**Background**
A builder of conveyor equipment supplies car plants, each line to order. Its customer moves bare car bodies overhead between a home position and a station, where each body is picked up from the floor or set down. It needs a self-propelled overhead monorail carrier with a lifting body hanger, delivered with 6 m of track, track supports and end stops. About 40 are needed a year.

**Goals**
- Carry bodies of 1,000 kg, up to 1,900 mm wide and 1,450 mm high above the leading sill supports.
- Travel at 25 m/min or more, and stop within 3 mm at home and at the station, 1,810 mm apart.
- Lower the hanger by at least 3,100 mm, at 5 m/min or more.
- Take hold of the body, or let go, within 5 s.
- Let staff push a dead carrier clear.

**Constraints**
- Plant rail: 240 mm high, 80 mm wide, web 12 mm, flanges 24 mm; curves down to 1,300 mm radius. Building steel lies 772 mm above the rail's underside.
- Body supports: 1,526 mm apart across the track and 1,450 mm along it. The leading pair are welded sill flanges, up to 25 mm wide. The trailing pair are flat faces 45 mm wide, 30 mm lower.
- Raised hanger: no more than 3,400 mm below the rail's underside, and no more than 3,200 mm wide.
- Mass of the empty carrier with its 6 m of track: 1,350 kg at most.
- Supply: 380 V, 50 Hz, three-phase; 3.2 kW of drives.
- Emergency stops on both sides of the body.
- Indoor plant. Each carrier is proof-lifted with 1,250 kg.

The maker has a general fabrication and machine shop with painting and electrical assembly. It can call on foundries, forges, extruders, moulders, heat treaters and drive suppliers.

## Design

**What the brief asks of the structure**

A 1,000 kg body puts 250 kg, or 2.45 kN, on each of four supports. A stiff body can rock onto two diagonal supports, which doubles that. I estimate 440 kg for the lower frame and arms and 135 kg for the guide above them. The hoist carries about half the guide, so it lifts 1,000 + 440 + 68 ≈ 1,510 kg.

**1. One rail, passed on one side**

The hangers reach the rail's web from one side, so each trolley is a C-frame with its column on the other. The load swivels directly under the wheel. The 60 x 140 x 8 column then bends only through its 105 mm offset: about 12 kN x 105 mm gives roughly 40 MPa at its weakest section.

Each trolley has one 200 mm polyurethane wheel on the rail and eight guide rollers on the flange edges. The trolleys stand 1,300 mm apart, so a 1,300 mm curve turns each by asin(650/1,300) = 30°. A rigid four-wheel carriage of that length could not follow it. Between guide rollers the flange bows 5.5 mm in that curve, so the nylon safety shoe has a 94 mm groove for the 80 mm flange.

The driven trolley stands nearer the load's centre and takes 830/1,300 = 64 % of it. That helps grip, and gives about 1.2 t on a 1,400 kg wheel. A body centred 180 mm toward it makes that about 1.34 t, and the proof load about 1.36 t, so this wheel's load must be weighed before release, and a stronger wheel chosen if it passes 1,400 kg.

**2. Lowering over 3 m from a shallow stack**

Three ways to guide the hanger:
- **Telescopic mast.** In the roughly 550 mm available, each section gains about 400 mm. Lowering 3,100 mm takes eight sections.
- **Chains alone.** They fold away, but let the hanger swing and turn.
- **Scissors beside the chains.** These fold flat and are stiff along the track. I choose them.

Five stages of 1,200 mm links rise 112.5 mm each when folded (5.4°) and 812.5 mm each at the full 3,500 mm stroke (42.6°). Three stages would need (3,100 + 562)/3 = 1,221 mm each, more than the link's length. Four would reach 3,100 mm, but with 416 mm of roller travel against 244 mm.

The far ends are pinned. The near ends roll 312 mm in channels, with about 8 mm left before the stop. Links are 50 x 60 x 2 tube on 25 mm pins in bronze bushes.

**3. Two chains that keep the frame level**

One central fall would leave the slender scissors to hold an off-centre body level. Two 7 mm chains from one double chain wheel drop 1,460 mm apart. There is no equaliser, because it would do the same. Threaded anchors level the frame by 12 mm either way.

The bought hoist is rated at 1,600 kg against the estimated 1,510 kg. At 2,800 rpm, 99:1 and 210 mm of chain a turn, it lifts at 5.9 m/min. That takes 15.7 kN x 0.099 m/s = 1.55 kW from a 2.2 kW motor.

Both sheave axles are load pins. They stop lifting above 880 kg on a fall, and stop the hoist below 100 kg, which means a slack or broken chain.

**4. Feet that the body cannot push open**

Jaws hinged at the top would be forced open by 2.45 kN x 362 mm = 888 N m each. Instead each foot turns about an upright spindle, so the weight has no moment about its axis.

The 888 N m bends the spindle. Its 55 x 8 mm S355 tube has a section modulus of 12,200 mm³, which gives about 73 MPa, or 145 MPa on a diagonal pair. A ball thrust bearing at the head carries the weight. A spherical plain bearing at the bottom follows the spindle's bow.

Open feet point at each other along the track, so the two on one side must turn opposite ways. A crossed tie rod does this, and one actuator drives both. At either end of the swing, 750 N x 125 mm x cos 45° = 66 N m. Turning the empty feet in 4 s takes only a few newton metres for inertia, and the rest is for friction. The stroke is 177 mm at 45 mm/s, or 3.9 s.

Nylon pads protect the sills. The saddles hold the leading flanges in 32 mm grooves and locate the body across the track. The trailing pads have 52 mm beds that take up tolerance.

**5. Travel and stopping**

The 0.75 kW worm gearmotor gives 118 N m, or 1,180 N at the wheel. A loaded carrier of about 2,000 kg needs some 400 N for rolling at 2 % and 600 N for 0.3 m/s². Speed is 1,690/38 x 0.628 m = 28 m/min. A clutch release frees the wheel for pushing.

Two sensors 240 mm apart read a 244 mm flag. The first calls creep speed, and both see the flag only within 2 mm of the place.

**6. Making 40 a year**

This volume does not repay casting or moulding tools, so the structure is welded from stock.
- **Frames and links:** sawn tube, mostly S235. The lower cross beams are S355.
- **Lugs, flanges, hangers and foot plates:** laser-cut. Swivel lugs and wheel-bearing cheeks are reamed or bored in line after welding.
- **Swivel pins, link pins and axles:** turned 42CrMo4.
- **Sheaves:** turned and pocketed 16MnCr5, case-hardened, then ground in the bearing seats.
- **Spindles:** turned ends welded right through the tube wall, with the spigot as backing. The journals lie in V-blocks.
- **Rail:** sawn from extruded 6063 and drilled.
- **Pads and shoe:** milled from cast nylon.
- **Bought:** hoist, gearmotor, actuators, wheels, bearings, chain fittings, conductor bars and switchgear.

**7. Power and cables**

Six conductor bars on the web feed a collector on the trailing trolley. Cables to the trolleys hang in loops, which lets them swivel. The lower frame's cable follows the left-hand links with a loop at each knee. On the uppermost link it runs underneath, away from the roller channel.

**8. Assembly and service**

1. Bolt the rail to its hangers; fit the clips, bars and flags.
2. Run on the finished trolleys, then fit the bar ends and end stops.
3. Fit sheaves, hoist and control box to the upper frame, and pin it to both swivels.
4. Pin the scissors together and bolt their brackets to the upper frame.
5. Fit arms, feet, rods and actuators to the lower frame. Slide its channels over the rollers, pin the far ends and bolt in the roller stops.
6. Anchor and level the chains, hang the chain bag, connect the cables and set the limits.

The arms are clamped to the cross beams by bolted straps, so one can be changed without cutting. Feet come off their keys once a nut is undone, and levers, with the spindle propped from below, once their rods, and on the far arms the actuators, are unbolted too.

**9. Check against the brief**

- **Payload 1,000 kg:** within the hoist's rating by estimate; to be confirmed by weighing and the proof lift. The body's centre of mass must lie within about 180 mm of midway between the chains, or one fall passes 880 kg and lifting stops. The buyer has yet to say where it lies.
- **Body size:** met. There is 2,116 mm between the gussets at roof height, and 1,645 mm from the saddles to the body sensor. Behind the frame the chain bag ends 1,505 mm above the saddles, clear of a 1,450 mm roof, and has room for the chain. A bag 200 mm deeper would end at 1,305 mm, in the way of a roof that reaches more than about 370 mm behind the trailing supports.
- **Travel speed:** met, 28 m/min against 25.
- **Stopping within 3 mm:** to be tested; the sensors allow 2 mm.
- **Lowering and lift speed:** met, 3,500 mm and 5.9 m/min, where 3,100 mm and 5 m/min are asked.
- **Take hold within 5 s:** met by calculation, 3.9 s.
- **Pushing a dead carrier:** to be tested empty. Missed with a body on, as staff have no safe way to it past the fence yet; about 400 N loaded.
- **Rail and building steel:** met; the rail is 240 by 80 mm with a 12 mm web and 24 mm flanges, and the hangers end 760 + 12 = 772 mm above its underside.
- **Track delivered:** met, 6,000 mm of rail with four hangers and two end stops.
- **Curve:** to be tested; at 1,300 mm the guide rollers' play is used up, and their polyurethane must yield by about 0.3 mm.
- **Body supports:** met, 1,526 by 1,450 mm with a 30 mm step; the 32 mm grooves take 25 mm flanges and the 52 mm beds 45 mm faces.
- **Raised depth and width:** met, 3,040 mm of 3,400 and 2,906 mm of 3,200.
- **Mass:** to be weighed. A piece-by-piece estimate gives about 1,205 kg, under 1,350 kg.
- **Drives:** met; 2.2 + 0.75 + 0.14 = 3.1 kW, under 3.2 kW, all from the 380 V supply.
- **Emergency stops:** missed until the fence has its own. The carrier has one on each far post and one on the control box, but locked gates put these out of reach, so the line's stop loop also needs one outside the fence on each side.
- **Proof lift:** to be tested. 1,250 + 510 = 1,760 kg lies right at the overload cut-off of 880 kg a fall, so for this test alone the controller's limit is raised to 1,000 kg a fall.

Weak spots that stay open:
- The scissors are soft across the track. I estimate that 200 N at the pads moves them 55 mm raised and 135 mm lowered and empty. The widest body leaves about 100 mm a side at the gussets, so the hanger must hang still before it passes over the body and before the feet close. Nothing in the model steadies it or checks this: guides at the station, or a sensor that holds back the lowering and the feet, must be added.
- There is no fall catch, and whether one must be added is still to be settled with the buyer. If one chain breaks, the hoist stops and the other must hold the load; this is still to be tested. The frame would tip and the body could slide off, so the floor under home, the station and the run between them must be fenced, with gates that stay locked while a body hangs there or the hanger moves under power. How staff then reach a dead, loaded carrier has to be worked out with the fence.
- The spindle seams carry the foot's bending, so they are crack-tested. Their fatigue life at up to 145 MPa a lift must also be worked out before release, from the number of lifts the buyer expects.

The model that follows has neither the locked fence nor its outside stops. The fence's line, its gates and their locks, the places of the stops and the way in to a dead, loaded carrier still have to be worked out on the plant's floor plan. They hold up release, and no body is lifted before the fence stands and its stops work.

design.py (build123d, millimetres) builds the pieces and their assembly, and ends with product, the parts list, where each made piece names the folder of its shop programs. Its other words: bodies: what moves as one, the first standing still; joins: how the copies of a body hold; joints: a tree, each at 0 in the pose drawn; stops: copies that meet at the end of a range; loops: pins that close a linkage; couples: gears, screws, belts and cables; cables: drawn only; order: each copy with the way it comes from, and how far; show: about six seconds of the product at work; stands: false if it is held, hung or bolted down; mounted: what a wall, door or bench holds; edge: stands at a table's edge; carries: the load of its use; yearly: how many are made in a year; spec: the ratings, loads, sizes and flows of such a product; drives: what moves each axis; tools: tool points with their payload. Part 1 of 5:

FILE: design.py
"""Electrified monorail carrier: two trolleys, twin-chain hoist, five-stage scissor stabiliser and four-arm car body hanger.

x lies across the track, y along it."""

import math
from collections import defaultdict, namedtuple

from build123d import *


X, Y, Z = Vector(1, 0, 0), Vector(0, 1, 0), Vector(0, 0, 1)
SIDES = (-1, 1)
CORNERS = [(a, b) for a in SIDES for b in SIDES]

# ISO metric fasteners by thread size
PITCH = {3: 0.5, 5: 0.8, 6: 1, 8: 1.25, 10: 1.5, 12: 1.75, 16: 2}
CLEAR = {3: 3.2, 5: 5.5, 6: 6.6, 8: 9, 10: 11, 12: 13.5, 16: 17.5}
HEXAGON = {8: (13, 5.3, 6.8), 10: (16, 6.4, 8.4), 12: (18, 7.5, 10.8), 16: (24, 10, 14.8)}  # across flats, head, nut
WASHER = {8: (8.4, 16, 1.6), 10: (10.5, 20, 2), 16: (17, 30, 3)}  # ISO 7089
LOCK_WASHER = {10: (10.7, 16.6, 2.5), 12: (13, 19.5, 2.5), 16: (17, 25.4, 3.4)}  # DIN 25201
# Play, taken off the shaft: pins in bushes, pins in reamed holes, ground seats, keyed hubs, the journals of a welded spindle, spigots that are welded
RUN_PLAY, PIN_PLAY, SLIP_PLAY, HUB_PLAY, SPINDLE_PLAY, WELD_PLAY = 0.1, 0.05, 0.02, 0.08, 0.2, 0.3
TUBE_PLAY = 1.5  # round or inside a raw structural tube, whose size strays by 1 % and whose wall by 12.5 %; the welding jig centres it
BUSH_PRESS, SEAT_PRESS, JOURNAL_PRESS = 0.08, 0.02, 0.01  # interference of a wrapped bush, a bearing in N7, a bearing on k6
LEAD_IN = 0.8
CAP_T = 3
RELIEF_W = 4

# A drilled hole. thread: length of its thread; blind holes end in the drill's point.
Drilled = namedtuple("Drilled", "at along d depth thread pitch blind ream", defaults=(0, 0, False, False))
Tube = namedtuple("Tube", "w h wall length")
Pipe = namedtuple("Pipe", "d wall length")
Keyseat = namedtuple("Keyseat", "shaft w h depth length middle")  # DIN 6885 A
Groove = namedtuple("Groove", "w depth lead_in", defaults=(0,))


def tapped(at, along, d, length, blind=False, pitch=None):
    pitch = pitch or PITCH[d]
    return Drilled(at, along, d, length + 3 * pitch * blind, length, pitch, blind)


# ---- Main sizes
FRAME_Z = 1890  # from the soles of the feet to the top of the lower frame
RAIL_UP = 1150  # from there to the underside of the rail
ARM_X, ARM_Y = 1125, 725
TROLLEY_Y = (-830, 470)  # trailing, driven
STROKE = 3500
OVERRUN = 15  # from the hoist's limit switch to the buffers on the chains, at both ends of the stroke
STATION, CURVE_R = 1810, 1300  # the travel from home to the station, and the tightest curve of the track
SWING = 90

# ---- Track: 240 x 80 monorail profile
RAIL_W, RAIL_H, RAIL_FLANGE, RAIL_WEB, RAIL_ROOT = 80, 240, 24, 12, 6
RAIL_LENGTH, RAIL_END = 6000, 3700  # one length of the track
HANGER_Y = [-2000 + 1800 * k for k in range(4)]
STOP_Y, STOP_BOLTS = (-2260, 3660), (10, 150)  # the stops' faces, and their bolts from there inward
HANGER_T, HANGER_TOP, HANGER_X = 20, 760, (178, 260)
HANGER_FOOT, FOOT_UP, FOOT_BOLT = (140, 110, 12), 110, 44
HANGER_ROOT = RAIL_WEB / 2 + HANGER_FOOT[2]
HANGER_OUTLINE = [(HANGER_ROOT, 75), (HANGER_X[1], 75, 55), (HANGER_X[1], HANGER_TOP, 55), (-80, HANGER_TOP), (-80, 685, 10),
                  (HANGER_X[0], 685, 40), (HANGER_X[0], 195, 30), (85, 145, 30), (HANGER_ROOT, 145)]
STOP_T, STOP_SPACER, STOP_FACE, STOP_BUFFER = 12, (CLEAR[16], 40, 38), (88, 90, 15), (80, 120)
STOP_FACE_HOLES = [Drilled((0, 0, STOP_FACE[2]), -Z, CLEAR[12], STOP_FACE[2])]
STOP_X = RAIL_WEB / 2 + STOP_SPACER[2]
STOP_OUTLINE = [(-20, 140, 10), (-20, -190, 5), (35, -190, 10), (175, 80, 20), (175, 140, 10)]
CEILING_PLATE, CEILING_BOLTS = (200, 160, 12), (140, 100)
BAR_UP = [RAIL_H / 2 + 22 * (k - 2.5) for k in range(6)]  # L1, L2, L3, PE and two signal bars
BAR_FACE, BAR_W, BAR_H, BAR_ENDS = -36, 16, 10, (-1880, 3200)
FEED_GLAND = (30, -90, 60)
BAR_LENGTH = BAR_ENDS[1] - BAR_ENDS[0]
CLIP_Y, CLIP_SCREW = [-1700 + 1175 * k for k in range(5)], 78
BOND_HANGER, BOND_AT = 2, (RAIL_WEB / 2, -100, 147)  # the rail's earth lead comes down this hanger to a tag on the web

# ---- Trolley, from the middle of the rail's underside
COLUMN, COLUMN_X, COLUMN_FOOT = Tube(60, 140, 8, 440), -105, -190
COLUMN_TOP = COLUMN_FOOT + COLUMN.length
COLLECTOR_AT, ISOLATOR_UP, ISOLATOR_SCREW = [(s * 22, s * 72) for s in SIDES], 155, 58
COLUMN_EARTH = (COLUMN_X, COLUMN.h / 2, 55)
COLUMN_HOLES = [
    tapped((0, COLUMN.h / 2, COLUMN_EARTH[2] - COLUMN_FOOT), -Y, 5, COLUMN.wall),
    Drilled((COLUMN.w / 2, 0, RAIL_H / 2 - COLUMN_FOOT), -X, 40, COLUMN.wall),
    # The collector's screws, and holes in the outer wall for the driver
    *[Drilled((s * COLUMN.w / 2, y, RAIL_H / 2 - COLUMN_FOOT + z), X * -s, d, COLUMN.wall) for y, z in COLLECTOR_AT for s, d in zip(SIDES, (12, CLEAR[6]))],
    *[tapped((-COLUMN.w / 2, 0, ISOLATOR_UP - COLUMN_FOOT + s * ISOLATOR_SCREW), X, 6, COLUMN.wall) for s in SIDES]]
SWIVEL_ARM, SWIVEL_ARM_X, SWIVEL_SEAT = (210, 180, 40), -40, 60
SWIVEL_ARM_HOLES = [tapped((COLUMN_X, 0, 0), Z, 25, SWIVEL_ARM[2], pitch=1.5)]
ROLLER_D, ROLLER_W, ROLLER_Y, ROLLER_GAP, ROLLER_PLAY = 80, 24, 120, 10, 0.4
DECK_EDGE = 850  # the safety deck is open at the station
ROLLER_AT = [(a * (RAIL_W + ROLLER_PLAY + ROLLER_D) / 2, b * ROLLER_Y) for a, b in CORNERS]
DECK_T, DECK_X, DECK_Y = 25, 115, 150
SENSOR_FACE = DECK_T + 3  # set by its nut to 4 mm from the flag
STUD_HOLES = [Drilled((x, y, DECK_T), -Z, 16.5, DECK_T) for x, y in ROLLER_AT]
# Flags lie in two lanes under the rail. At a halt the first sensor to meet the flag calls creep speed, and both see it only within 2 mm of the place
FLAG, FLAG_LANE, FLAG_SCREW = (20, 2 * ROLLER_Y + 4, 3), 13, 100
HALT_SENSOR_AT, LIMIT_SENSOR_AT = [(-FLAG_LANE, s * ROLLER_Y) for s in SIDES], (FLAG_LANE, 75)
FLAG_SENSOR_AT = [LIMIT_SENSOR_AT, *HALT_SENSOR_AT]
SHOE, SHOE_PLAY, SHOE_SCREW_AT = (60, 140, 25), 1, [(0, s * 58) for s in SIDES]
RAIL_BOW = math.ceil(ROLLER_Y**2 / (2 * CURVE_R))  # between the guide rollers, in the tightest curve
SHOE_GROOVES = [Groove(RAIL_W + 2 * (RAIL_BOW + SHOE_PLAY), SHOE[2] - ROLLER_GAP + SHOE_PLAY), Groove(2 * FLAG_LANE + FLAG[0] + 6, 21.5)]
LOWER_DECK_HOLES = [*STUD_HOLES, *[tapped((x, y, DECK_T), -Z, 18, DECK_T, pitch=1) for x, y in FLAG_SENSOR_AT], *[tapped((y, x, DECK_T), -Z, 8, DECK_T) for x, y in SHOE_SCREW_AT]]
WHEEL_D, WHEEL_W, WHEEL_HUB, WHEEL_SLOT = 200, 60, 70, (72, 170)
AXLE_UP = RAIL_H + WHEEL_D / 2
AXLE_D, AXLE_HALF, DRIVE_D, DRIVE_LENGTH = 40, 69, 30, 150
WHEEL_BORE, AXLE_SHOULDER, CIRCLIP_GROOVE = 42, 50, (37.5, 1.85, 0.1)  # DIN 471
WHEEL_BEARING = (AXLE_D, 80, 18)  # 6208
CHEEK_X, CHEEK_R, CHEEK_BASE = 45, 72, 85
CHEEK_SEAT = WHEEL_BEARING[1] + SLIP_PLAY  # H7: the standing outer rings slide in, and stop on the spigots of the covers
CHEEK_DROP = AXLE_UP - COLUMN_TOP - DECK_T
COVER_D, COVER_T, COVER_SCREW = 128, 10, 37
COVER_SPIGOT = (WHEEL_BEARING[1] - RUN_PLAY, DECK_T - WHEEL_BEARING[2] - WELD_PLAY)
COVER_AT = [(a * COVER_SCREW, b * COVER_SCREW) for a, b in CORNERS]
CHEEK_HOLES = [tapped((x, y, DECK_T), -Z, 10, DECK_T) for x, y in COVER_AT]
COVER_HOLES = [Drilled((x, y, 0), Z, CLEAR[10], COVER_T) for x, y in COVER_AT]
WHEEL_KEY = Keyseat(WHEEL_BORE, 12, 8, 5, 56, AXLE_HALF)
DRIVE_KEY = Keyseat(DRIVE_D, 8, 7, 4, 70, 234)
BUFFER_ARM, BUFFER_ROOT = Tube(60, 60, 3, 540), 48
BUFFER_PLATE, BUFFER_PLATE_UP, BUFFER_UP = (76, 100, 10), -148, -140
BUFFER_D, BUFFER_H = 45, 30
BUFFER_HOLES = [tapped((0, BUFFER_UP - BUFFER_PLATE_UP, BUFFER_PLATE[2]), -Z, 10, BUFFER_PLATE[2])]
BUFFER_REACH = BUFFER_ROOT + BUFFER_ARM.length + BUFFER_PLATE[2] + BUFFER_H
TRAVEL = [stop - s * (STOP_BUFFER[1] + BUFFER_REACH) - y for s, stop, y in zip(SIDES, STOP_Y, TROLLEY_Y)]
LIMIT_RUN = 234  # from the start of a limit flag to the buffer; the loaded carrier stops in 180
FLAG_AT = [*[(-FLAG_LANE, TROLLEY_Y[1] + halt) for halt in (0, STATION)],
           *[(FLAG_LANE, TROLLEY_Y[1] + LIMIT_SENSOR_AT[1] + end - s * (LIMIT_RUN - FLAG[1] / 2)) for s, end in zip(SIDES, TRAVEL)]]
RAIL_HOLES = [
    *[Drilled((RAIL_WEB / 2, FOOT_UP, RAIL_END - y + s * FOOT_BOLT), -X, CLEAR[16], RAIL_WEB) for y in HANGER_Y for s in SIDES],
    *[Drilled((RAIL_WEB / 2, FOOT_UP, RAIL_END - y + s * bolt), -X, CLEAR[16], RAIL_WEB) for s, y in zip(SIDES, STOP_Y) for bolt in STOP_BOLTS],
    *[tapped((-RAIL_WEB / 2, RAIL_H / 2 + s * CLIP_SCREW, RAIL_END - y), X, 5, RAIL_WEB) for y in (*CLIP_Y, *BAR_ENDS) for s in SIDES],
    tapped((BOND_AT[0], BOND_AT[2], RAIL_END - HANGER_Y[BOND_HANGER] - BOND_AT[1]), -X, 5, RAIL_WEB),
    *[tapped((x, 0, RAIL_END - y + s * FLAG_SCREW), Y, 5, 11, blind=True) for x, y in FLAG_AT for s in SIDES]]
WORM_X, WORM_UP, WORM_RATIO = -165, 63, 38  # inside the gearmotor
SWIVEL_D, SWIVEL_EYE, SWIVEL_EYE_LENGTH, SWIVEL_COLLAR, SWIVEL_THREAD = 40, 57, 145, (85, 12), 36
SWIVEL_BOSS, SWIVEL_NECK, SWIVEL_BUSH = (85, 56), (78, 8), (SWIVEL_D, 44, 30)
SWIVEL_BEARING, SWIVEL_RECESS = (SWIVEL_D, 68, 19), (68.5, 18)  # 51208, sunk in grease under a cap
SWIVEL_SPAN = SWIVEL_ARM[2] + SWIVEL_BOSS[1] + SWIVEL_NECK[1] - SWIVEL_RECESS[1]
SWIVEL_THREAD_LENGTH, DUST_CAP = 30, (76, 82, 50, 2)  # the rubber cap is stretched onto the neck
CASTLE_NUT, CASTLE_CROWN, NUT_PIN = (55, 20), (50, 9, 7), (6, 50)  # DIN 979: flats and height; the crown with its slots; ISO 8752
PIN_D, PIN_THREAD, PIN_THREAD_LENGTH, PIN_HEAD = 25, 16, 24, (36, 7)
PIN_FLATS, STUD_SOCKET = 30, (8, 6)  # hold a pin or a guide roller's stud while its lock nut is turned
PIN_WASHER = (17, 45, 6)  # DIN 6340
SWIVEL_PIN_UP, SWIVEL_PIN_DROPS = 75, (0, 50)  # two cross pins, so that the one-wheeled trolley can't pitch
SWIVEL_HOLES = [Drilled((SWIVEL_EYE / 2, 0, SWIVEL_PIN_UP), -X, PIN_D, SWIVEL_EYE, ream=True)]
SWIVEL_SLOT = (PIN_D + 2, PIN_D + RUN_PLAY)  # the upper pin carries; the lower one lies in an upright slot, which takes 1 mm of error in their pitch
END_FLOAT = 0.5
SWIVEL_JOURNAL = END_FLOAT + SWIVEL_SPAN + SWIVEL_BEARING[2]
NUT_PIN_UP = SWIVEL_EYE_LENGTH + SWIVEL_COLLAR[1] + SWIVEL_JOURNAL + CASTLE_NUT[1] + CASTLE_CROWN[2] / 2
NUT_PIN_HOLES = [Drilled((SWIVEL_THREAD / 2, 0, NUT_PIN_UP), -X, NUT_PIN[0], SWIVEL_THREAD)]
SWIVEL_FOOT = COLUMN_FOOT - SWIVEL_ARM[2] - END_FLOAT - SWIVEL_COLLAR[1] - SWIVEL_EYE_LENGTH

# ---- Scissor stabiliser: five equal stages. Heights from here on start at the top of the lower frame.
STAGES, LINK_PITCH, STAGE_RISE, BOTTOM_PIN = 5, 1200, 112.5, 52.5
TOP_PIN = BOTTOM_PIN + STAGES * STAGE_RISE
KNEE_Y = math.sqrt(LINK_PITCH**2 - STAGE_RISE**2) / 2
LINK = Tube(50, 60, 2, LINK_PITCH + 64)
BOSS_D, BOSS_PROUD, BOSS_COLLAR, THRUST_T = 40, 5, 44, 1.5  # the thrust faces stand clear of the 2 mm fillet welds
BOSS_LENGTH = LINK.w + 2 * BOSS_PROUD
LINK_BUSH = (PIN_D, 28, LINK.w)
LINK_HOLES = [Drilled((LINK.w / 2, 0, (LINK.length + k * LINK_PITCH) / 2), -X, BOSS_D, LINK.w) for k in (-1, 0, 1)]
INNER_X = 434  # inboard face of the inner links' bosses
OUTER_X = INNER_X + BOSS_LENGTH + THRUST_T
KNEE_GRIP = 2 * BOSS_LENGTH + THRUST_T + END_FLOAT
SHAFT_COLLAR = 25
CROSS_SHAFT = Pipe(32, 3, 2 * (INNER_X - SHAFT_COLLAR))
TRACK_ROLLER, ROLLER_SPACER, SPACER_D = (PIN_D, 52, 25), 13, 32  # NATR 25
CLEVIS_GRIP = TRACK_ROLLER[2] + ROLLER_SPACER + BOSS_LENGTH
CHANNEL, CHANNEL_Y, CHANNEL_BACK = Tube(50, 65, 6, 440), -640, 55
ROLLER_STOP, ROLLER_STOP_Y = (50, 50, 30), -227  # shuts the far end of a channel, 8 mm beyond the roller at full stroke
ROLLER_STOP_HOLES = [tapped((0, 0, ROLLER_STOP[2]), -Z, 12, ROLLER_STOP[2])]
CHANNEL_HOLES = [Drilled((0, 0, ROLLER_STOP_Y - CHANNEL_Y), Y, CLEAR[12], CHANNEL.wall)]
CHANNEL_END = (58, 70, 10)
CHANNEL_END_HOLES = [tapped((0, 0, CHANNEL_END[2]), -Z, 10, CHANNEL_END[2])]
BUMPER, BUMPER_SLEEVE = (56, 62, 10), (10.5, 16, 10)
PIVOT_BLOCK = (70, 80, BOSS_LENGTH)
PIVOT_HOLES = [Drilled((0, BOTTOM_PIN - PIVOT_BLOCK[1] / 2, BOSS_LENGTH), -Z, PIN_D, BOSS_LENGTH, ream=True)]
STRIKER_T, STRIKER_W, STRIKER_EYE, STRIKER_STEM, STRIKER_NECK, STRIKER_H = 10, 156, 40, 14, 92, 110
STRIKER_TOP = (STRIKER_W, 42, 4)
STRIKER_SCREW_AT = [(s * 47, 5) for s in SIDES]

# ---- Upper frame
UPPER_Z, NOSE_Y = 595, -1176
LOAD_BAR = Tube(120, 120, 5, 1956)
TAIL_Y = NOSE_Y + LOAD_BAR.length
BAR_TOP, BAR_BOTTOM = UPPER_Z + LOAD_BAR.h / 2, UPPER_Z - LOAD_BAR.h / 2
SENSOR_Y, SENSOR_SCREW = -1120, 40
MOUNTING_PAD = (50, 100, 8)  # under the forward sensor and the stop stations
MOUNTING_PAD_HOLES = [tapped((0, s * SENSOR_SCREW, MOUNTING_PAD[2]), -Z, 6, MOUNTING_PAD[2]) for s in SIDES]
FRAME_EARTH_Y = -680
LOAD_BAR_HOLES = [
    tapped((0, LOAD_BAR.h / 2, FRAME_EARTH_Y - NOSE_Y), -Y, 5, LOAD_BAR.wall),
    *[tapped((0, LOAD_BAR.h / 2, SENSOR_Y - NOSE_Y + s * SENSOR_SCREW), -Y, 6, LOAD_BAR.wall) for s in SIDES]]
UPPER_STRINGER, UPPER_STRINGER_X = Tube(60, 100, 3, 1300), 335
UPPER_BEAM = Tube(80, 100, 3, UPPER_STRINGER_X - (UPPER_STRINGER.w + LOAD_BAR.w) / 2)
BEAM_Y = 600
FLANGE, FLANGE_BOLT, FLANGE_Y = (80, 190, 15), 72, (-BEAM_Y, -280, KNEE_Y)
FLANGE_X = UPPER_STRINGER_X + UPPER_STRINGER.w / 2
BRACKET_X = FLANGE_X + 2 * FLANGE[2]
FRAME_FLANGE_HOLES = [Drilled((0, s * FLANGE_BOLT, FLANGE[2]), -Z, CLEAR[12], FLANGE[2]) for s in SIDES]
BRACKET_FLANGE_HOLES = [tapped(hole.at, -Z, 12, FLANGE[2]) for hole in FRAME_FLANGE_HOLES]
CHANNEL_STUB = Tube(60, 50, 5, OUTER_X - CHANNEL_BACK - BRACKET_X)
LUG_T, LUG_R, LUG_BASE = 20, 40, 60
LUG_UP = RAIL_UP + SWIVEL_FOOT + SWIVEL_PIN_UP - BAR_TOP
LUG_HOLES = [Drilled((0, -drop, LUG_T), -Z, PIN_D, LUG_T, ream=True) for drop in SWIVEL_PIN_DROPS]
TAIL_PLATE = (190, 140, 10)
TAIL_AT = [(a * 78, b * 45) for a, b in CORNERS]
TAIL_HOLES = [tapped((x, y, TAIL_PLATE[2]), -Z, 8, TAIL_PLATE[2]) for x, y in TAIL_AT]

# ---- Hoist and chain beam. Points in the hoist are (y, z) from HOIST_Y.
HOIST_Y, HOIST_FRONT, HOIST_BACK = -1125, -150, 175
HOIST_OUTLINE = [(HOIST_FRONT, 85, 14), (160, 85, 14), (160, 430, 14), (-80, 430, 14), (HOIST_FRONT, 360, 14)]
HOIST_PAD, HOIST_BOLT_Y, HOIST_BOLT_Z = (90, 40, LOAD_BAR.w), 24, (462, 515)
HOIST_PAD_HOLES = [tapped((s * HOIST_BOLT_Y, 0, z), way, 12, 24, blind=True) for s in SIDES for z, way in ((0, Z), (HOIST_PAD[2], -Z))]
HOIST_STRAP = (90, 93, 10)
HOIST_GLAND, HOIST_SOCKET, HOIST_PLUG, PLUG_NOSE, PLUG_BARB = (-120, 98, 215), (-144, 98, 75), (56, 44, 60), (40, 28, 4), 0.5
CHAIN_PITCH, CHAIN_W, POCKETS = 21, 24, 5  # 7 x 21 chain to EN 818-7
CHAIN_X, CHAIN_Y = 15, 730  # the falls hang outside the knees of the scissors, which only draw inward from there
CHAIN_R = POCKETS * CHAIN_PITCH / math.pi
HOIST_TURN = round(math.degrees(STROKE / CHAIN_R))
GEARS = ((1.5, 14, 70), (2, 14, 63), (3, 12, 53))  # module, pinion and wheel of each stage
GEAR_X = ((137, 155), (106, 131), (60, 100))
MOTOR_AT, OUTPUT_AT, LAST_STAGE_ANGLE = Vector(-45, 320), Vector(65, 330), -110
CHAIN_Z = OUTPUT_AT.Y + CHAIN_R
SHEAVE_POCKETS, SHEAVE_RIM, SHEAVE_W, SHEAVE_GROOVE = 8, 112, 76, (80, 9)
POCKET, POCKET_FLOOR, POCKET_ROOT = (36, CHAIN_W + 0.5), 48.6, 1  # the bed of one flat link, its distance from the axis and the radius round it
SHEAVE_R = SHEAVE_POCKETS * CHAIN_PITCH / math.pi
SHEAVE_Y, SHEAVE_Z = [s * CHAIN_Y - SHEAVE_R for s in SIDES], CHAIN_Z - SHEAVE_R
SHEAVE_BEARING = (PIN_D, 62, 17)  # 6305
SHEAVE_RIB = 36
ANCHOR_UP, ANCHOR_HEAD, ANCHOR_STUD, CHAIN_BUFFER = 50, (45, 45), 85, (CHAIN_W + 2, 60, 50)  # the stud sets each fall by 12 mm either way
ANCHOR_TOP = ANCHOR_UP + ANCHOR_HEAD[1]
CHAIN_GUIDE, CHAIN_STOP = (106, 70, 10), (70, 40, 50)
GUIDE_T, GUIDE_Z, GUIDE_EAR, GUIDE_HEEL = 8, (323, 403), (-10, 90), -35  # ear and heel from the sheave's axis
GUIDE_LOBE = ANCHOR_TOP + CHAIN_BUFFER[2] + OVERRUN + CHAIN_GUIDE[2]
# Keepers stand 3 mm off the chains, less than a pocket is deep, where they run on and off each sheave; three more carry a slack run
KEEPER_D = 12
KEEPER_OFF = (CHAIN_W + KEEPER_D) / 2 + 3
KEEPER_AT = [*[Vector(y, SHEAVE_Z) + Vector(SHEAVE_R + KEEPER_OFF, 0).rotate(Axis.Z, angle) for y, angles in zip(SHEAVE_Y, ((0, 90), (0, 45, 90))) for angle in angles],
             *[Vector(y, CHAIN_Z - KEEPER_OFF) for y in (-400, -50, 300)]]
GUIDE_X = CLEVIS_GRIP / 2 - GUIDE_T
GUIDE_HOLES = [Drilled((y, SHEAVE_Z, GUIDE_T), -Z, PIN_D, GUIDE_T, ream=True) for y in SHEAVE_Y]
MOUTH_PLATE, MOUTH = (170, 104, 12), (62, 36)
MOUTH_AT = [(a * 68, b * 32) for a, b in CORNERS]
BAG_X, BAG_Y, BAG_TOP, BAG_HEM, BAG_WALL = 28, -95, 25, 30, 2
BAG_ROWS = [(30, 334, 260, 40, 0), (70, 332, 260, 46, 4), (110, 322, 252, 50, 7), (150, 308, 240, 52, 8), (225, 294, 226, 54, 6), (268, 250, 186, 54, 3), (290, 150, 100, 36, 0)]  # drop, width, depth, corner, fold
BAG_RIVETS, BAG_BOLT_Z = (-115, -70, -28, 28, 70, 115), (100, 150)

# ---- Lower frame
CROSS_BEAM = Tube(100, 80, 5, 2900)
BAY = 2 * BEAM_Y - CROSS_BEAM.w
LIFT_BEAM, STRINGER, STRINGER_X = Tube(100, 80, 4, BAY), Tube(60, 80, 2, BAY), (404, 1045)
JUNCTION_Y, JUNCTION_SCREW, JUNCTION_PITCH = 200, 70, 38
LIFT_BEAM_HOLES = [
    *[tapped((0, LIFT_BEAM.h / 2, BAY / 2 + JUNCTION_Y + s * JUNCTION_SCREW), -Y, 6, LIFT_BEAM.wall) for s in SIDES],
    *[tapped((0, -LIFT_BEAM.h / 2, BAY / 2 + s * SENSOR_SCREW), Y, 6, LIFT_BEAM.wall) for s in SIDES]]
BRACE_ANGLE, BRACE_X = 14, 1395
BRACE = Tube(40, 40, 2, BAY / math.cos(math.radians(BRACE_ANGLE)))
PACKER, PACKER_Y = (36, 60, BOTTOM_PIN - CHANNEL.h / 2), FLANGE_Y[:2]
ANCHOR_HALF = [(25, 28, 12), (40, -70, 20), (40, -130, 20), (25, -230, 8)]  # from the anchor back over the cross beam onto the lift beam
ANCHOR_HOLES = [Drilled((0, 0, LUG_T), -Z, CLEAR[16], LUG_T)]

# ---- Arms, from the post's axis; +x is inboard, +y toward the cross beam
HEAD_H, HEAD_T, HEAD_SPAN, HEAD_FRONT, HEAD_BACK_T = 124, 8, (-92, 168), -62, 15
HEAD_TOP = (HEAD_H - CROSS_BEAM.h) / 2
HEAD_BACK = ARM_Y - BEAM_Y - CROSS_BEAM.w / 2 - HEAD_BACK_T
HEAD_OUTLINE = [(HEAD_SPAN[0], HEAD_BACK), (-62, HEAD_FRONT, 10), (92, HEAD_FRONT, 10), (HEAD_SPAN[1], HEAD_BACK)]
WRAP_T, WRAP_INSET = 5, 3
WRAP_LINE = [(-86, 117), (-57, WRAP_T / 2), (88, WRAP_T / 2), (160, 117)]
CLAMP_X, CLAMP_Z, CLAMP_STRAP = (-72, 148), 47, (60, 130, 15)
HEAD_LIP, LIP_PLAY = (180, 25, 12), 0.8  # one over the beam and one under it carry the arm
HEAD_BACK_HOLES = [tapped((x, s * CLAMP_Z, HEAD_BACK_T), -Z, 12, HEAD_BACK_T) for x in CLAMP_X for s in SIDES]
CLAMP_HOLES = [Drilled((0, s * CLAMP_Z, CLAMP_STRAP[2]), -Z, CLEAR[12], CLAMP_STRAP[2]) for s in SIDES]
POST, POST_HOLE = Pipe(76.1, 5, 1722), 77  # tube to EN 10210 may be 1 % over
GUSSET_T, GUSSET_OUTLINE = 8, [(0, 0), (0, -275), (12, -275), (90, -10), (90, 0)]
HOUSING_D, HOUSING_H, HOUSING_SPIGOT = 110, 75, 12
HEAD_BUSH, ARM_BEARING = (50, 55, 20), (50, 78, 22)  # the short bush bears 10 mrad of tilt; the bearing is a 51210
COLLAR_BEARING, COLLAR_BALL = (60, 90, 36), (80, 44)  # GE 60 ES, which follows the bow of the loaded spindle and the pull of the welds
COLLAR_BALL_UP, COLLAR_GROOVE, COLLAR_CLIP_T = 27, (93.5, 3.15), 3  # a circlip to DIN 472 lies under the outer ring
COLLAR_MOUTH = COLLAR_BALL_UP - COLLAR_BEARING[2] / 2 - COLLAR_GROOVE[1]
COLLAR_SEAT = COLLAR_BALL_UP + COLLAR_BEARING[2] / 2
COLLAR_D, COLLAR_H, COLLAR_SOCKET = 104, 65, 10
COLLAR_HOLES = [tapped((0, -COLLAR_D / 2, COLLAR_BALL_UP), Y, 10, 8, pitch=1)]
STOP_STATION_UP = 1000  # above the soles, behind each far post
COLLAR_Z = HEAD_TOP - POST.length + COLLAR_SOCKET - COLLAR_H
LEVER_Z, LEVER_T, LEVER_R, LEVER_TIP, LEVER_BORE = HEAD_TOP + HOUSING_H + 1, 25, 210, 22, 44
CRANK_R = 125
LEVER_HOLES = [tapped((LEVER_R, 0, LEVER_T), -Z, 16, LEVER_T)]
CRANK_HOLES = [*LEVER_HOLES, tapped((0, CRANK_R, LEVER_T), -Z, 12, LEVER_T)]
SPINDLE_THREAD, FINE_PITCH, SPIGOT, SPINDLE_NECK = 42, 1.5, 20, 30
SPINDLE, SPINDLE_TOP = Pipe(55, 8, 1628), -22
WELD_ROOT, WELD_BEVEL = (41, 3), 5.5  # the groove for a seam right through the spindle's wall, with the spigot as its backing
TOP_THREAD, BOTTOM_THREAD = 36, 19
SPINDLE_HEAD_Z = SPINDLE_TOP - SPIGOT
SPINDLE_HEAD_LENGTH = LEVER_Z + LEVER_T - 1 + RELIEF_W + TOP_THREAD - SPINDLE_HEAD_Z
LEVER_KEY, LEVER_KEY_LENGTH = Keyseat(LEVER_BORE, 12, 8, 5, 30, LEVER_Z + 17.8 - SPINDLE_HEAD_Z), 22  # the seat runs out under the nut
GREASE_HOLES = [Drilled((0, 0, SPINDLE_HEAD_LENGTH), -Z, 10, 84, 10, 1, True), Drilled((0, HEAD_BUSH[0] / 2, SPINDLE_HEAD_LENGTH - 76), -Y, 4, HEAD_BUSH[0] / 2)]
SOLE_Z, FOOT_LENGTH, FOOT_T, HEEL_H, TOE_H, FOOT_DECK = -FRAME_Z, 410, 6, 88, 56, 50
FOOT_HUB, FOOT_HUB_UP, FOOT_BORE = (90, 90, 70), 25, 50
SPINDLE_FOOT_Z = SOLE_Z + FOOT_HUB_UP + 1 - RELIEF_W - BOTTOM_THREAD
FOOT_KEY = Keyseat(FOOT_BORE, 14, 9, 5.5, 50, 55)
PAD_X, PAD_SCREW, PAD_FLOOR, PAD_COUNTERBORE = 362, 20, 8, 18
PAD_SCREW_AT = [(0, s * PAD_SCREW) for s in SIDES]
PAD_SEAT, PAD_RISER = (80, 76, 15), (70, 65, 50)
FLAT_PAD, SADDLE_PAD = (100, 80, 35), (65, 70, 35)  # a pad's x lies across its foot, and so along the sill once the foot is shut
FLAT_BED, SADDLE = Groove(52, 10, 6), Groove(32, 15, 8)
PAD_SEAT_HOLES = [tapped((s * PAD_SCREW, 0, PAD_SEAT[2]), -Z, 8, PAD_SEAT[2]) for s in SIDES]
PAD_RISER_HOLES = [tapped((s * PAD_SCREW, 0, PAD_RISER[2]), -Z, 8, 14, blind=True) for s in SIDES]
LEVER_OFFSET = LEVER_R * math.sin(math.radians(SWING / 2))
ROD_CENTRES, ROD_END_REACH, BALL_W = 2 * math.hypot(ARM_Y, LEVER_OFFSET), 42, 21
TIE_ROD = Pipe(22, 4, ROD_CENTRES - 2 * ROD_END_REACH)
TIE_ROD_HOLES = [tapped((0, 0, z), way, 16, 32, blind=True) for z, way in ((0, Z), (TIE_ROD.length, -Z))]
ACTUATOR_CENTRES, ACTUATOR_EYE, SHOULDER = 400, 39, 40
SHELF = (80, 290, 12)
ACTUATOR_POST = (40, LEVER_Z - SHOULDER - SHELF[2])
ACTUATOR_POST_HOLES = [tapped((0, 0, ACTUATOR_POST[1]), -Z, 12, 22, blind=True)]

# ---- Cable ties: the section that each goes round, the cables' place beside its middle, and their thickness and width
LINK_TIE = (LINK, (0, LINK.h / 2 + 6.5), 12, 12)
BAR_TIE = (LOAD_BAR, (LOAD_BAR.w / 2 + 3, 0), 5, 11)
FRAME_TIE, FRAME_TIE_X, STOP_TIE_X = (CROSS_BEAM, (0, CROSS_BEAM.h / 2 + 4), 7, 7), 250, (780, 560, 340)
BEAM_TIE = (Tube(GUIDE_T, GUIDE_Z[1] - GUIDE_Z[0], 0, 0), (-GUIDE_T / 2 - 8.5, 0), 16, 48)
POST_TIE, POST_TIE_Z = (POST, (0, POST.d / 2 + 4), 7, 7), (1200, 1480)
HANGER_TIE, HANGER_TIE_Z = (Tube(HANGER_X[1] - HANGER_X[0], HANGER_T, 0, 0), (34, -HANGER_T / 2 - 4.5), 8, 8), (300, 600)

# ---- Control box, from the middle of its back; z is its depth
BOX_W, BOX_H, BOX_D, BOX_T, BOX_LIP, BOX_Z = 520, 430, 180, 2, 26, 515
BOX_HALF = [((BOX_W - BOX_T) / 2, BOX_T / 2), ((BOX_W - BOX_T) / 2, BOX_D - BOX_T / 2), (BOX_W / 2 + BOX_LIP, BOX_D - BOX_T / 2)]
BOX_LINE = [(-x, z) for x, z in BOX_HALF[::-1]] + BOX_HALF
LID_AT = [(s * (BOX_W / 2 + 15), k * (BOX_H / 2 - 20)) for s in SIDES for k in (-1, 0, 1)]
STOP_BUTTON_AT, RESET_BUTTON_AT, PANEL_HOLE = (180, -60), (110, -60), 22.5  # IEC 60947-5-1
MAIN_SWITCH_AT, MAIN_SWITCH = (65, 125), (50, 50, 60)  # in the floor: x and depth
DIN_RAILS = {"long": (0, UPPER_Z - BOX_Z, 500), "short": (-95, -115, 300)}  # x, y, length of 35 x 7.5 top-hat rail, EN 60715
DIN_SCREW_AT = [(x + s * (length / 2 - 9), y) for x, y, length in DIN_RAILS.values() for s in SIDES]
BOARD, BOARD_AT, STANDOFF_H = (130, 90, 1.6), (170, -135), 10
BOARD_PLUGS = {"supply": (0, -25), "left actuator": (-28, -36), "right actuator": (28, -36), "left commands": (-28, 36), "right commands": (28, 36)}
FUSE_AT, FUSE_PEG = [(s * 55, 1) for s in SIDES], 2.7
BOARD_SCREW_AT = [(x, s * 40) for x in (-60, 0, 60) for s in SIDES]
BOX_EARTH_AT, LID_EARTH_AT, STUD_H = (235, -15), (220, 15), 12
BOX_STUD_AT = [*DIN_SCREW_AT, BOX_EARTH_AT]
BOX_HOLES = [*[Drilled((x, y, BOX_D), -Z, CLEAR[5], BOX_T) for x, y in LID_AT], *[Drilled((x, y, 0), Z, 5, BOX_T) for x, y in BOX_STUD_AT]]
GASKET_T, GASKET_W, LID_SPACER = 6, 12, (5.3, 10, 4)  # the spacers squeeze the foam by a third
LID_Z, LID_HALF, LID_RIM = BOX_D + LID_SPACER[2], BOX_H / 2 + 3.5, 22
LID_LINE = [(-LID_HALF, LID_RIM), (-LID_HALF, BOX_T / 2), (LID_HALF, BOX_T / 2), (LID_HALF, LID_RIM)]
LID_CUTS = [*[((y, x), 6) for x, y in LID_AT], *[((y, x), PANEL_HOLE) for x, y in (STOP_BUTTON_AT, RESET_BUTTON_AT)]]  # the lid's x is the box's y
LID_HOLES = [Drilled((*LID_EARTH_AT[::-1], 0), Z, 5, BOX_T)]
SEAL_WASHER, EARTH_TAG = (8.7, 14, 1), (5.3, 10, 0.8)
GLAND_PLATE_T, GLAND_DEPTH = 5, 45
SENSOR_LEADS = ("ahead", "flag 1", "flag 2", "flag 3", "behind", "near pin", "far pin")
BOX_GLANDS = {  # x, depth, thread
    "feed": (*MAIN_SWITCH_AT, 25), "hoist": (90, GLAND_DEPTH, 25), "signals": (134, GLAND_DEPTH, 20), "motor": (176, GLAND_DEPTH, 20), "frame": (218, GLAND_DEPTH, 20),
    "encoder": (155, 85, 12), **{name: (-50 - 28 * k, GLAND_DEPTH, 12) for k, name in enumerate(SENSOR_LEADS)}}
GLAND_HOLES = [tapped((x, depth, GLAND_PLATE_T), -Z, d, GLAND_PLATE_T, pitch=1.5) for x, depth, d in BOX_GLANDS.values()]
AHEAD_SENSOR_DEPTH = 105
SWITCHGEAR = {  # rail, x, width, height, depth
    "Terminal strip": ("long", 128, 208, 70, 64), "Breaker": ("long", -9, 54, 84, 70), "Main contactor": ("long", -61, 45, 80, 86),
    "Safety relay": ("long", -98, 22, 100, 114), "Controller": ("long", -173, 120, 90, 62), "Overload relay": ("short", 12, 45, 90, 80),
    "Inverter": ("short", -56, 72, 140, 140), "Power supply": ("short", -140, 70, 124, 125), "Control supply": ("short", -205, 40, 124, 115)}
TERMINALS, TERMINAL_PITCH = 36, 5.2  # double-deck blocks between two end clamps: 72 ways for the 52 cores that end here


# ---------------------------------------------------------------- sketches and features

ON = (Align.CENTER, Align.CENTER, Align.MIN)
CUT = Mode.SUBTRACT


def facing(origin, z=Z, x=None):
    """A place whose z axis points along z. Unless x is given, its y axis points up."""
    z = Vector(z)
    return Location(Plane(origin, x_dir=x if x is not None else X if abs(z.Z) > 0.999 else Z.cross(z), z_dir=z))


def outline(points, plane=Plane.XY):
    """A polygon; a third number rounds that corner."""
    with BuildSketch(plane) as sketch:
        with BuildLine():
            turn = sum(a[0] * b[1] - a[1] * b[0] for a, b in zip(points, [*points[1:], points[0]]))
            Polyline(*[p[:2] for p in (points if turn > 0 else points[::-1])], close=True)
        make_face()
        for x, y, r in (p for p in points if len(p) == 3):
            fillet(sketch.vertices().sort_by_distance((x, y, 0))[0], r)
    return sketch.sketch


def rounded(w, h, r, holes=(), d=0, plane=Plane.XY):
    """A rectangle with round corners and round holes."""
    with BuildSketch(plane) as sketch:
        RectangleRounded(w, h, r) if r else Rectangle(w, h)
        if holes:
            with Locations(*holes):
                Circle(d / 2, mode=CUT)
    return sketch.sketch


def hollow_section(tube):
    with BuildSketch() as sketch:
        RectangleRounded(tube.w, tube.h, 2 * tube.wall)
        RectangleRounded(tube.w - 2 * tube.wall, tube.h - 2 * tube.wall, tube.wall, mode=CUT)
    return sketch.sketch


def annulus(bore, d, plane=Plane.XY):
    with BuildSketch(plane) as sketch:
        Circle(d / 2)
        Circle(bore / 2, mode=CUT)
    return sketch.sketch


def eye_outline(r, base, drop):
    """A lug: an eye of radius r whose flanks run down to a base 2 x base wide."""
    slope = math.acos(r / math.hypot(base, drop)) - math.atan2(drop, base)
    x, y = r * math.cos(slope), r * math.sin(slope)
    with BuildSketch() as sketch:
        with BuildLine():
            Polyline((-x, y), (-base, -drop), (base, -drop), (x, y))
            ThreePointArc((x, y), (0, r), (-x, y))
        make_face()
    return sketch.sketch


def lever_outline(length, angle=0):
    hub = HOUSING_D / 2
    c = (hub - LEVER_TIP) / length
    s = math.sqrt(1 - c * c)
    with BuildSketch(Plane.XY.rotated((0, 0, angle))) as sketch:
        with BuildLine():
            heel = ThreePointArc((hub * c, hub * s), (-hub, 0), (hub * c, -hub * s))
            tip = ThreePointArc((length + LEVER_TIP * c, -LEVER_TIP * s), (length + LEVER_TIP, 0), (length + LEVER_TIP * c, LEVER_TIP * s))
            Line(heel @ 1, tip @ 0)
            Line(tip @ 1, heel @ 0)
        make_face()
    return sketch.sketch


def half_section(outside, bore=(), edge=LEAD_IN):
    """Half the section of a turned piece from (diameter, length[, chamfer]) steps that rise from z = 0. Its proud corners are chamfered."""
    def corners(steps):
        z = 0
        for d, length, *size in steps:
            yield from ((Vector(d / 2, h), size[0] if size else edge) for h in (z, z + length))
            z += length

    ring = [*corners(outside), *list(corners(bore or [(0, sum(s[1] for s in outside))]))[::-1]]
    points = []
    for k, (p, size) in enumerate(ring):
        back, ahead = ring[k - 1][0] - p, ring[(k + 1) % len(ring)][0] - p
        size = min(size, 0.8 * back.length, 0.8 * ahead.length)
        points += [p + back.normalized() * size, p + ahead.normalized() * size] if p.X and ahead.cross(back).Z > 0 else [p]
    return outline([(p.X, p.Y) for p in points], Plane.XZ)


def threaded_end(d, length, pitch):
    """The relief and the thread that end a shaft."""
    return [(d - 1.6 * pitch, RELIEF_W), (d, length, 0.65 * pitch)]


PIN_END = [(PIN_THREAD + 0.5, 2, 0.3), *threaded_end(PIN_THREAD, PIN_THREAD_LENGTH, PITCH[PIN_THREAD])]  # its land centres the washer


def folded_section(line, t):
    """Sheet along its middle line, bent to an inside radius of one thickness."""
    with BuildSketch(Plane.XZ) as sketch:
        with BuildLine():
            FilletPolyline(*line, radius=1.5 * t)
        trace(line_width=t)
    return sketch.sketch


def gear_outline(module, teeth, shift, first, plane):
    """Involute teeth of 20 degrees; the first points along the angle first."""
    pressure, r = math.radians(20), module * teeth / 2
    base, root, tip = r * math.cos(pressure), r + module * (shift - 1.25), r + module * (shift + 1)
    involute = lambda a: math.tan(a) - a
    half = lambda q: math.degrees((math.pi / 2 - 0.08 + 2 * shift * math.tan(pressure)) / teeth + involute(pressure) - involute(math.acos(min(base / q, 1))))
    point = lambda q, k, side: Vector(q, 0).rotate(Axis.Z, first + 360 * k / teeth + side * half(q))
    flank = (root, r + module * shift, tip)
    with BuildSketch(plane) as sketch:
        edges = []
        for k in range(teeth):
            edges += [Edge.make_three_point_arc(*[point(q, k, -1) for q in flank]), Edge.make_line(point(tip, k, -1), point(tip, k, 1)),
                      Edge.make_three_point_arc(*[point(q, k, 1) for q in flank[::-1]]), Edge.make_line(point(root, k, 1), point(root, k + 1, -1))]
        add(Face(Wire(edges)))
    return sketch.sketch


def rod(at, along, d, length, mode=Mode.ADD):
    with Locations(facing(at, along)):
        Cylinder(d / 2, length, align=ON, mode=mode)


def block(xs, ys, zs, r=0, mode=Mode.ADD):
    """A block between limits; r rounds its upright edges."""
    plane = Plane((sum(xs) / 2, sum(ys) / 2, zs[0]))
    extrude(rounded(xs[1] - xs[0], ys[1] - ys[0], r, plane=plane), zs[1] - zs[0], mode=mode)


def drill(holes):
    for hole in holes:
        core = hole.d - hole.pitch
        rod(hole.at, hole.along, core, hole.depth, CUT)
        if hole.thread:
            rod(hole.at, hole.along, hole.d, hole.thread, CUT)
        if hole.blind:
            with Locations(facing(Vector(hole.at) + hole.along * hole.depth, hole.along)):
                Cone(core / 2, 0, 0.3 * core, align=ON, mode=CUT)
        if hole.ream:
            with Locations(facing(hole.at, hole.along)):
                Cone(core / 2 + LEAD_IN, core / 2 - 1, LEAD_IN + 1, align=ON, mode=CUT)


def key_outline(key):
    with BuildSketch(Plane.YZ.offset(key.shaft / 2 - key.depth)) as sketch:
        with Locations((0, key.middle)):
            SlotOverall(key.length, key.w, rotation=90)
    return sketch.sketch


def keyway_reach(key):
    return key.shaft / 2 - key.depth + key.h + 0.3


def seat(d, length, key=None):
    """A through bore along z with a lead-in at its top, and its keyway."""
    rod((0, 0, 0), Z, d, length, CUT)
    with Locations(facing((0, 0, length), -Z)):
        Cone(d / 2 + LEAD_IN, d / 2, LEAD_IN, align=ON, mode=CUT)
    if key:
        block((0, keyway_reach(key)), (-key.w / 2, key.w / 2), (0, length), mode=CUT)


def sawn_tube(tube, holes=()):
    with BuildPart() as piece:
        extrude(hollow_section(tube), tube.length)
        drill(holes)
    return piece.part


def sawn_pipe(pipe, holes=()):
    with BuildPart() as piece:
        extrude(annulus(pipe.d - 2 * pipe.wall, pipe.d), pipe.length)
        drill(holes)
    return piece.part


def plate(sketch, t, holes=()):
    with BuildPart() as piece:
        extrude(sketch, t)
        drill(holes)
    return piece.part


def slab(size, r=0, holes=()):
    return plate(rounded(*size[:2], r), size[2], holes)


def cap(tube):
    """Closes a tube; half the wall is left bare for the weld."""
    return plate(rounded(tube.w - tube.wall, tube.h - tube.wall, 1.5 * tube.wall), CAP_T)


def nylon_block(size, screws, grooves, sunk=True):
    """A block with grooves along x and holes for M8 screws, whose heads may be sunk."""
    with BuildPart() as piece:
        Box(*size, align=ON)
        for groove in grooves:
            with Locations((0, 0, size[2] - groove.depth)):
                Box(size[0], groove.w, groove.depth, align=ON, mode=CUT)
            if groove.lead_in:
                chamfer(piece.edges().filter_by(Axis.X).group_by(Axis.Z)[-1].sort_by(Axis.Y)[1:3], groove.lead_in)
        with Locations(*[(x, y, size[2]) for x, y in screws]):
            CounterBoreHole(CLEAR[8] / 2, PAD_COUNTERBORE / 2, size[2] - PAD_FLOOR) if sunk else Hole(CLEAR[8] / 2)
    return piece.part


def turned(outside, bore=(), edge=LEAD_IN, holes=(), keys=()):
    with BuildPart() as piece:
        revolve(half_section(outside, bore, edge), Axis.Z)
        for key in keys:
            extrude(key_outline(key), key.h, mode=CUT)
        drill(holes)
    return piece.part


def headed_pin(head, shank):
    """A turned pin with two spanner flats on its head."""
    with BuildPart() as pin:
        revolve(half_section([head, *shank]), Axis.Z)
        with PolarLocations(PIN_FLATS / 2, 2, 90):
            Box(head[0], *head, align=(Align.MIN, Align.CENTER, Align.MIN), mode=CUT)
    return pin.part


def sleeve(bore, d, length, edge=0.4):
    return turned([(d, length)], [(bore, length)], edge)


# ---------------------------------------------------------------- track

def rail_section():
    w, web = RAIL_W / 2, RAIL_WEB / 2
    half = [(w, 0, 2), (w, RAIL_FLANGE, 2), (web, RAIL_FLANGE, RAIL_ROOT), (web, RAIL_H - RAIL_FLANGE, RAIL_ROOT), (w, RAIL_H - RAIL_FLANGE, 2), (w, RAIL_H, 2)]
    return outline(half + [(-x, y, r) for x, y, r in half[::-1]])


def make_rail():
    with BuildPart() as rail:
        extrude(rail_section(), RAIL_LENGTH)
        drill(RAIL_HOLES)
    return rail.part


def make_track_hanger():
    return plate(outline(HANGER_OUTLINE), HANGER_T)


def make_hanger_foot():
    return plate(rounded(*HANGER_FOOT[:2], 8, [(s * FOOT_BOLT, 0) for s in SIDES], CLEAR[16]), HANGER_FOOT[2])


def make_ceiling_plate():
    bolts = [(a * CEILING_BOLTS[0] / 2, b * CEILING_BOLTS[1] / 2) for a, b in CORNERS]
    return plate(rounded(*CEILING_PLATE[:2], 10, bolts, CLEAR[16]), CEILING_PLATE[2])


def make_end_stop():
    return plate(outline(STOP_OUTLINE), STOP_T, [Drilled((x, FOOT_UP, 0), Z, CLEAR[16], STOP_T) for x in STOP_BOLTS])


def make_stop_spacer():
    return sleeve(*STOP_SPACER)


def make_stop_face():
    return slab(STOP_FACE, 0, STOP_FACE_HOLES)


def make_station_flag():
    return plate(rounded(*FLAG[:2], 4, [(0, s * FLAG_SCREW) for s in SIDES], CLEAR[5]), FLAG[2])


# ---------------------------------------------------------------- trolleys

def make_trolley_column():
    return sawn_tube(COLUMN, COLUMN_HOLES)


def make_swivel_arm():
    with BuildPart() as arm:
        with Locations((SWIVEL_ARM_X, 0)):
            Box(*SWIVEL_ARM, align=ON)
        seat(SWIVEL_SEAT, SWIVEL_ARM[2])
        drill(SWIVEL_ARM_HOLES)
    return arm.part


def make_swivel_boss(stock=0):
    """stock: what is left in the bore until it is welded."""
    return turned([(SWIVEL_SEAT - WELD_PLAY, SWIVEL_ARM[2]), SWIVEL_BOSS, SWIVEL_NECK], [(SWIVEL_BUSH[1] - stock, SWIVEL_SPAN, LEAD_IN + stock / 2), SWIVEL_RECESS])


def make_lower_roller_plate():
    with BuildPart() as deck:
        with BuildSketch():
            RectangleRounded(2 * DECK_X, 2 * DECK_Y, 30)
            with Locations((COLUMN_X, 0)):
                RectangleRounded(COLUMN.w, COLUMN.h + TUBE_PLAY, 2 * COLUMN.wall, mode=CUT)
        extrude(amount=DECK_T)
        drill(LOWER_DECK_HOLES)
    return deck.part


def make_upper_roller_plate():
    back, side = SWIVEL_ARM_X - SWIVEL_ARM[0] / 2, SWIVEL_ARM[1] / 2
    with BuildPart() as deck:
        extrude(outline([(DECK_X, -DECK_Y, 30), (DECK_X, DECK_Y, 30), (-DECK_X, DECK_Y, 30), (back, side, 30), (back, -side, 30), (-DECK_X, -DECK_Y, 30)]), DECK_T)
        extrude(rounded(*WHEEL_SLOT, 13), DECK_T, mode=CUT)
        drill(STUD_HOLES)
    return deck.part


def make_bearing_cheek():
    with BuildPart() as cheek:
        extrude(eye_outline(CHEEK_R, CHEEK_BASE, CHEEK_DROP), DECK_T)
        seat(CHEEK_SEAT, DECK_T)
        drill(CHEEK_HOLES)
    return cheek.part


def make_bearing_cover():
    """Its spigot retains the outer ring only."""
    return turned([(COVER_D, COVER_T), COVER_SPIGOT], [(0, COVER_T), (70, COVER_SPIGOT[1])], holes=COVER_HOLES)


AXLE_SEAT = CHEEK_X + WHEEL_BEARING[2]


def axle_steps(driven, stock=0):
    """Each bearing is pressed on from its own end, against the collar or the spacer. stock: what is left on the seats for grinding."""
    journal, gap = AXLE_D + JOURNAL_PRESS + stock, CHEEK_X - WHEEL_HUB / 2
    pilot = (journal if stock else AXLE_D - RUN_PLAY, AXLE_HALF - AXLE_SEAT - CIRCLIP_GROOVE[1], 0.4 + stock / 2)
    wheel = (WHEEL_BORE - SLIP_PLAY + stock, WHEEL_HUB - END_FLOAT, 0.4 + stock / 2)
    steps = [pilot, CIRCLIP_GROOVE, (journal, WHEEL_BEARING[2], 0.3), (AXLE_SHOULDER, gap), wheel, (journal, END_FLOAT + gap + WHEEL_BEARING[2], 0.3), CIRCLIP_GROOVE, pilot]
    return steps + [(DRIVE_D - SLIP_PLAY + stock, DRIVE_LENGTH, LEAD_IN + stock / 2)] * driven


def make_idle_axle():
    return turned(axle_steps(False), keys=[WHEEL_KEY])


def make_drive_axle():
    return turned(axle_steps(True), keys=[WHEEL_KEY, DRIVE_KEY])


def make_wheel_spacer():
    return sleeve(AXLE_D + 0.2, AXLE_SHOULDER, CHEEK_X - WHEEL_HUB / 2)

def make_safety_shoe():
    """Keeps the trolley on the rail if it jumps at a buffer or loses a tyre. The wide groove clears the flange in curves, the narrow one the flags."""
    return nylon_block(SHOE, SHOE_SCREW_AT, SHOE_GROOVES, sunk=False)


def make_buffer_arm():
    return sawn_tube(BUFFER_ARM)


def make_buffer_plate():
    return slab(BUFFER_PLATE, 8, BUFFER_HOLES)


def make_swivel_pin():
    steps = [(SWIVEL_EYE, SWIVEL_EYE_LENGTH), SWIVEL_COLLAR, (SWIVEL_D - RUN_PLAY, SWIVEL_JOURNAL), *threaded_end(SWIVEL_THREAD, SWIVEL_THREAD_LENGTH, FINE_PITCH)]
    with BuildPart() as pin:
        revolve(half_section(steps), Axis.Z)
        with BuildSketch(Plane.YZ):
            with Locations((0, SWIVEL_PIN_UP - SWIVEL_PIN_DROPS[1])):
                SlotOverall(*SWIVEL_SLOT, rotation=90)
        extrude(amount=SWIVEL_EYE, both=True, mode=CUT)
        drill(SWIVEL_HOLES + NUT_PIN_HOLES)
    return pin.part


CLEVIS_SHANK = [(PIN_D - PIN_PLAY, CLEVIS_GRIP - END_FLOAT), *PIN_END]


def make_clevis_pin():
    return headed_pin(PIN_HEAD, CLEVIS_SHANK)


# ---------------------------------------------------------------- upper frame

def make_load_bar():
    return sawn_tube(LOAD_BAR, LOAD_BAR_HOLES)


def make_nose_cap():
    return cap(LOAD_BAR)


def make_tail_plate():
    return slab(TAIL_PLATE, 8, TAIL_HOLES)


def make_swivel_lug():
    return plate(eye_outline(LUG_R, LUG_BASE, LUG_UP), LUG_T, LUG_HOLES)


def make_upper_beam():
    return sawn_tube(UPPER_BEAM)


def make_upper_stringer():
    return sawn_tube(UPPER_STRINGER)


def make_stringer_cap():
    return cap(UPPER_STRINGER)


def make_frame_flange():
    return slab(FLANGE, 25, FRAME_FLANGE_HOLES)


def make_bracket_flange():
    return slab(FLANGE, 25, BRACKET_FLANGE_HOLES)


def make_channel_stub():
    return sawn_tube(CHANNEL_STUB)


def make_roller_channel():
    with BuildPart() as channel:
        with BuildSketch():
            Rectangle(CHANNEL.h, CHANNEL.w, align=(Align.CENTER, Align.MIN))
            with Locations((0, CHANNEL.wall)):
                Rectangle(CHANNEL.h - 2 * CHANNEL.wall, CHANNEL.w, align=(Align.CENTER, Align.MIN), mode=CUT)
        extrude(amount=CHANNEL.length)
        drill(CHANNEL_HOLES)
    return channel.part


def make_roller_stop():
    return slab(ROLLER_STOP, holes=ROLLER_STOP_HOLES)


def make_mounting_pad():
    return slab(MOUNTING_PAD, 5, MOUNTING_PAD_HOLES)


def make_channel_end():
    return slab(CHANNEL_END, 3, CHANNEL_END_HOLES)


def make_bumper():
    return plate(rounded(*BUMPER[:2], 5, [(0, 0)], CLEAR[10]), BUMPER[2])


def make_striker():
    eye, stem, top = STRIKER_EYE / 2, STRIKER_STEM / 2, STRIKER_W / 2
    half = [(eye, -eye), (eye, eye), (stem, eye, 4), (stem, STRIKER_NECK, 4), (top, STRIKER_NECK), (top, STRIKER_H)]
    return plate(outline(half + [(-x, *rest) for x, *rest in half[::-1]]), STRIKER_T, [Drilled((0, 0, 0), Z, CLEAR[10], STRIKER_T)])


def make_striker_top():
    return plate(rounded(*STRIKER_TOP[:2], 4, STRIKER_SCREW_AT, CLEAR[8]), STRIKER_TOP[2])


def make_pivot_stub():
    return turned([(50, INNER_X - THRUST_T - BRACKET_X), (PIN_D - RUN_PLAY, KNEE_GRIP - BOSS_LENGTH), *PIN_END])


def make_hoist_pad():
    return slab(HOIST_PAD, holes=HOIST_PAD_HOLES)


def make_hoist_strap():
    rise = (HOIST_BOLT_Z[1] - HOIST_BOLT_Z[0]) / 2
    return plate(rounded(*HOIST_STRAP[:2], 12, [(a * HOIST_BOLT_Y, b * rise) for a, b in CORNERS], CLEAR[12]), HOIST_STRAP[2])


def make_chain_beam():
    start, (low, high), (near, far), (front, back) = HOIST_Y + HOIST_BACK + MOUTH_PLATE[2], GUIDE_Z, SHEAVE_Y, GUIDE_EAR
    lobe = lambda y: [(y + GUIDE_HEEL, low, 15), (y + GUIDE_HEEL, SHEAVE_Z - 25, 30), (y + 2 * SHEAVE_R - back, GUIDE_LOBE), (y + back, GUIDE_LOBE)]
    under = [(start, low), *lobe(near), (near + back, low, 15), *lobe(far)]
    over = [(far + back, BAR_BOTTOM), (far + front, BAR_BOTTOM), (far + front, high, 40), (near + back, high, 40), (near + back, BAR_BOTTOM),
            (near + front, BAR_BOTTOM), (near + front, high, 40), (start, high)]
    return plate(outline(under + over), GUIDE_T, GUIDE_HOLES)


def make_chain_keeper():
    return make_stud(KEEPER_D, 2 * GUIDE_X)


def make_chain_guide():
    """Leads a fall onto its sheave, and stops the buffer on the anchor if the hoist overruns upward."""
    return plate(rounded(*CHAIN_GUIDE[:2], 5, [(CHAIN_X, 0)], CHAIN_W + 10), CHAIN_GUIDE[2])


def make_mouth_plate():
    with BuildPart() as mouth:
        extrude(rounded(*MOUTH_PLATE[:2], 8, MOUTH_AT, CLEAR[10]), MOUTH_PLATE[2])
        extrude(rounded(*MOUTH, 6), MOUTH_PLATE[2], mode=CUT)
    return mouth.part


SHEAVE_SEAT = (SHEAVE_BEARING[1] - SEAT_PRESS, (SHEAVE_W - SHEAVE_RIB) / 2)


def sheave_steps(stock=0):
    """Outside and bore. stock: what is left in the seats for grinding."""
    rim = (SHEAVE_RIM, (SHEAVE_W - SHEAVE_GROOVE[1]) / 2 - CHAIN_X)
    land = (SHEAVE_RIM, 2 * CHAIN_X - SHEAVE_GROOVE[1])
    bearing = (SHEAVE_SEAT[0] - stock, SHEAVE_SEAT[1], LEAD_IN + stock / 2)
    return [rim, SHEAVE_GROOVE, land, SHEAVE_GROOVE, rim], [bearing, (55, SHEAVE_RIB), bearing]


def make_chain_sheave():
    """Each flat link lies full length on the floor of a pocket; the upright ones hang free in the two grooves."""
    with BuildPart() as pocket:
        with BuildSketch(Plane.YZ.offset(POCKET_FLOOR)):
            SlotOverall(*POCKET)
        extrude(amount=SHEAVE_RIM / 2 - POCKET_FLOOR + 1)
        fillet(pocket.faces().sort_by(Axis.X)[0].edges(), POCKET_ROOT)
    with BuildPart() as sheave:
        revolve(half_section(*sheave_steps()), Axis.Z)
        with Locations(*[(0, 0, SHEAVE_W / 2 + s * CHAIN_X) for s in SIDES]), PolarLocations(0, SHEAVE_POCKETS):
            add(pocket.part, mode=CUT)
    return sheave.part
